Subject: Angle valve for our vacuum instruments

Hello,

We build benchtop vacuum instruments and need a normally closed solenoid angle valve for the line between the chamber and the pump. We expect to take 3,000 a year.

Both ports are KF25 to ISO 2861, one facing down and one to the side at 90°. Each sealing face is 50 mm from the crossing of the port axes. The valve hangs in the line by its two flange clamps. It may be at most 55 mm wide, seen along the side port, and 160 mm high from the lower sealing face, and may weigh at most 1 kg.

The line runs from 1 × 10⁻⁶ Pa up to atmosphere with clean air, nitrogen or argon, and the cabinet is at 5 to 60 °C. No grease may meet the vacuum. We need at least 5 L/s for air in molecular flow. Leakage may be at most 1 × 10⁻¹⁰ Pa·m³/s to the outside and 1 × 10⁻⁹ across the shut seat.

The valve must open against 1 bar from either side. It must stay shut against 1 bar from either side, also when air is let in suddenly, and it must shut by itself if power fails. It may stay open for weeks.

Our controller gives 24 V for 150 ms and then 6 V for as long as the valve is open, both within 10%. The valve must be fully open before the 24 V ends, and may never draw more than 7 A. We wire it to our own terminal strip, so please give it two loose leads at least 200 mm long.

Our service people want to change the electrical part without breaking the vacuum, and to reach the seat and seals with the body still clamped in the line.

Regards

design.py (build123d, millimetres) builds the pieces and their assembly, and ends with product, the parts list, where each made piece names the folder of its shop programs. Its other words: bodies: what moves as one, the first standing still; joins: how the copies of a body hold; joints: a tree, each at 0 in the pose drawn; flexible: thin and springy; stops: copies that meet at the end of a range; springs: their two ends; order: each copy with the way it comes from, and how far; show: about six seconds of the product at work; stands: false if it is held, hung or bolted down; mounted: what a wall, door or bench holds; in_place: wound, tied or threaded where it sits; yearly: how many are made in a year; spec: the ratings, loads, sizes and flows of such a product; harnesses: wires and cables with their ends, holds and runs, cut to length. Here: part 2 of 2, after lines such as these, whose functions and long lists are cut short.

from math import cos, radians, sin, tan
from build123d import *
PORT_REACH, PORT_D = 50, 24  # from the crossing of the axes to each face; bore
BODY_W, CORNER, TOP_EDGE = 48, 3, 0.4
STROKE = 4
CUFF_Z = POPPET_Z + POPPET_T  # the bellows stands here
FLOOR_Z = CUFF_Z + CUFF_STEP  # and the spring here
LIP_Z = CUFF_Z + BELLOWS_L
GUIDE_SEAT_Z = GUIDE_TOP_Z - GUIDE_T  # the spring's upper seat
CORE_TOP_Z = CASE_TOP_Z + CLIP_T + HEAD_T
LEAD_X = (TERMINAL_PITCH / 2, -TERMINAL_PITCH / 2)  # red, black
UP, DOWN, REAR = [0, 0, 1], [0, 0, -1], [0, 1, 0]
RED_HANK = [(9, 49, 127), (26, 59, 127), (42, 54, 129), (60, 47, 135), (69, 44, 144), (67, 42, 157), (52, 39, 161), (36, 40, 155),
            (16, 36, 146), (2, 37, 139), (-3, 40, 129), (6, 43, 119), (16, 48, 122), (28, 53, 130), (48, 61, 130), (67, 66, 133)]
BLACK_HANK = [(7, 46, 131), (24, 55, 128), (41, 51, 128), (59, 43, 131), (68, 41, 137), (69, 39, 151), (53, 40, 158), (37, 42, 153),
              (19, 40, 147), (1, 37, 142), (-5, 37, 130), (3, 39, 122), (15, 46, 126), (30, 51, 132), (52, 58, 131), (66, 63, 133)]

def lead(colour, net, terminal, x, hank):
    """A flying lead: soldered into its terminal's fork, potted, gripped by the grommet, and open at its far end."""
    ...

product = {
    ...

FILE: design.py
    "joins": [
        ["Bellows-1", "Bellows flange-1", "weld"], ["Guide tube-1", "Core-1", "weld"], ["Guide tube-1", "Tube base-1", "weld"],  # laser, helium tight; so is the bellows' moving cuff to the poppet
        ["Plunger-1", "Stem-1", "weld"], ["Poppet-1", "Stem-1", "weld"], ["Seal retainer-1", "Poppet-1", "weld"], ["Stem guide-1", "Bellows flange-1", "weld"],  # laser; the last two in stitches, which leave them vented
        ["Stem-1", "Plunger-1", "press"], ["Guide bush-1", "Stem guide-1", "press"], ["Stop washer-1", "Plunger-1", "press"],
        ["Terminal-1", "Bobbin-1", "press"], ["Terminal-2", "Bobbin-1", "press"], ["Winding-1", "Bobbin-1", "linked"],
        ["Terminal-1", "Winding-1", "solder"], ["Terminal-2", "Winding-1", "solder"],
        *[["Coil case-1", copy, "overmould"] for copy in ("Yoke-1", "Flux plate-1", "Bobbin-1", "Winding-1", "Terminal-1", "Terminal-2")],
        ["Potting-1", "Coil case-1", "glue"], ["Potting-1", "Grommet-1", "glue"], ["Grommet-1", "Coil case-1", "press"], ["Clip-1", "Core-1", "snap"],
    ],
    "joints": [{"name": "lift", "type": "slide", "on": "frame", "moves": "armature", "at": [0, 0, GUIDE_SEAT_Z], "axis": UP, "range": [0, STROKE]}],
    "stops": [{"joint": "lift", "at": 0, "between": ["Plunger-1", "Guide bush-1"]}, {"joint": "lift", "at": STROKE, "between": ["Stop washer-1", "Core-1"]}],
    "springs": [{"copy": "Closing spring-1", "from": ["armature", [0, 0, FLOOR_Z]], "to": ["frame", [0, 0, GUIDE_SEAT_Z]]},
                {"copy": "Bellows-1", "from": ["armature", [0, 0, CUFF_Z]], "to": ["frame", [0, 0, LIP_Z]]}],
    "harnesses": [lead("red", "+24V", "Terminal-1", LEAD_X[0], RED_HANK),  # to the winding's start; it drops to 6 V after the pulse
                  lead("black", "0V", "Terminal-2", LEAD_X[1], BLACK_HANK)],  # from its finish
    "order": [
        {"group": "insert", "steps": [
            {"put": ["Poppet-1"]},
            {"put": ["Bellows-1"], "from": UP, "travel": 10},
            {"put": ["Bellows flange-1"], "from": UP, "travel": 10},
            {"put": ["Closing spring-1"], "from": UP, "travel": 55},
            {"put": ["Stem guide-1"], "from": UP, "travel": 14},  # a jig holds poppet and flange against the spring from here on
            {"put": ["Guide bush-1"], "from": UP, "travel": 26},
            {"group": "rod", "steps": [{"put": ["Stem-1"]}, {"put": ["Plunger-1"], "from": UP, "travel": 14},
                                       {"put": ["Stop washer-1"], "from": UP, "travel": 8}]},
            {"put": ["@rod"], "from": UP, "travel": 55},  # welded to the poppet with the plunger on the bush: the jig sets the ring's squeeze within 0.02
            {"put": ["Seal retainer-1"], "from": DOWN, "travel": 12},
            {"put": ["Seat O-ring-1"], "from": DOWN, "travel": 12}]},  # pressed into the dovetail
        {"group": "tube", "steps": [
            {"put": ["Guide tube-1"]}, {"put": ["Core-1"], "from": UP, "travel": 12}, {"put": ["Tube base-1"], "from": DOWN, "travel": 20}]},
        {"group": "coil", "steps": [
            {"put": ["Bobbin-1"]},
            {"put": ["Winding-1"], "in_place": "wound"},
            {"put": ["Terminal-1", "Terminal-2"], "path": [[0, 0, -3], [0, 10, 0]]},
            {"put": ["Yoke-1"], "from": DOWN, "travel": 50},
            {"put": ["Flux plate-1"], "from": UP, "travel": 8},
            {"put": ["Coil case-1"], "from": UP, "travel": 55},  # moulded in place
            {"put": ["Potting-1"], "in_place": "poured"},  # once the leads are soldered on, lead-free, with the grommet threaded on them and held back
            {"put": ["Grommet-1"], "from": REAR, "travel": 8}]},  # slid down the leads onto the wet resin
        {"put": ["Body-1"]},
        {"put": ["Body O-ring-1"], "from": UP, "travel": 10},
        {"put": ["@insert"], "from": UP, "travel": 52},
        {"put": ["Tube O-ring-1"], "from": UP, "travel": 40},
        {"put": ["@tube"], "from": UP, "travel": 58},
        {"put": ["Bonnet-1"], "from": UP, "travel": 65},
        {"put": ["Screw-1", "Screw-2", "Screw-3", "Screw-4"], "from": UP, "travel": 20},
        {"put": ["Wave washer-1"], "from": UP, "travel": 56},
        {"put": ["@coil"], "from": UP, "travel": 56},
        {"put": ["Rating plate-1"], "from": UP, "travel": 6},
        {"put": ["Clip-1"], "from": [1, 0, 0], "travel": 35},
    ],
    "show": [{"move": {"lift": STROKE}, "seconds": 0.5}, {"move": {"lift": STROKE}, "seconds": 1.5}, {"move": {"lift": 0}, "seconds": 0.5},
             {"move": {"lift": 0}, "seconds": 1}, {"move": {"lift": STROKE}, "seconds": 1.2}, {"move": {"lift": 0}, "seconds": 1.2}],
    "stands": False, "mounted": ["Body-1"],
    "spec": {
        "size": [BODY_W, None, CORE_TOP_Z], "grams": 810,
        "volts": 24, "pulse_ms": 150, "pulse_watts": 136, "hold_volts": 6, "watts": 8.5,  # "watts" is what it takes to hold
        "mates": [["Body-1", "KF25 flange", [0, 0, 0], DOWN], ["Body-1", "KF25 flange", [0, -PORT_REACH, PORT_REACH], [0, -1, 0]]],
        "vacuum": ["Body-1"], "mbar": 1e-8, "bar": 1, "range_c": [5, 60], "meets": ["air", "N2", "Ar"],
        "wetted": ["Body-1", "Poppet-1", "Seal retainer-1", "Bellows-1", "Bellows flange-1", "Stem-1", "Stem guide-1", "Guide bush-1",
                   "Closing spring-1", "Plunger-1", "Stop washer-1", "Core-1", "Guide tube-1", "Tube base-1", "Seat O-ring-1", "Body O-ring-1", "Tube O-ring-1"],
        "loads": [{"in": "Body-1", "bar": 1}],
        "work": [{"drive": "lift", "by": "motor", "out": "lift", "travel": STROKE, "rated": 69}],  # a solenoid: its least pull, hot and at the start of the stroke
        "flows": [{"of": "air", "bar": 1, "in": [0, 2 - PORT_REACH, PORT_REACH], "out": [0, 0, 2], "open": {"lift": STROKE}, "shut": {"lift": 0}, "bore": 18}],  # by area: the passage at the seat is a ring 4 wide
    },
}
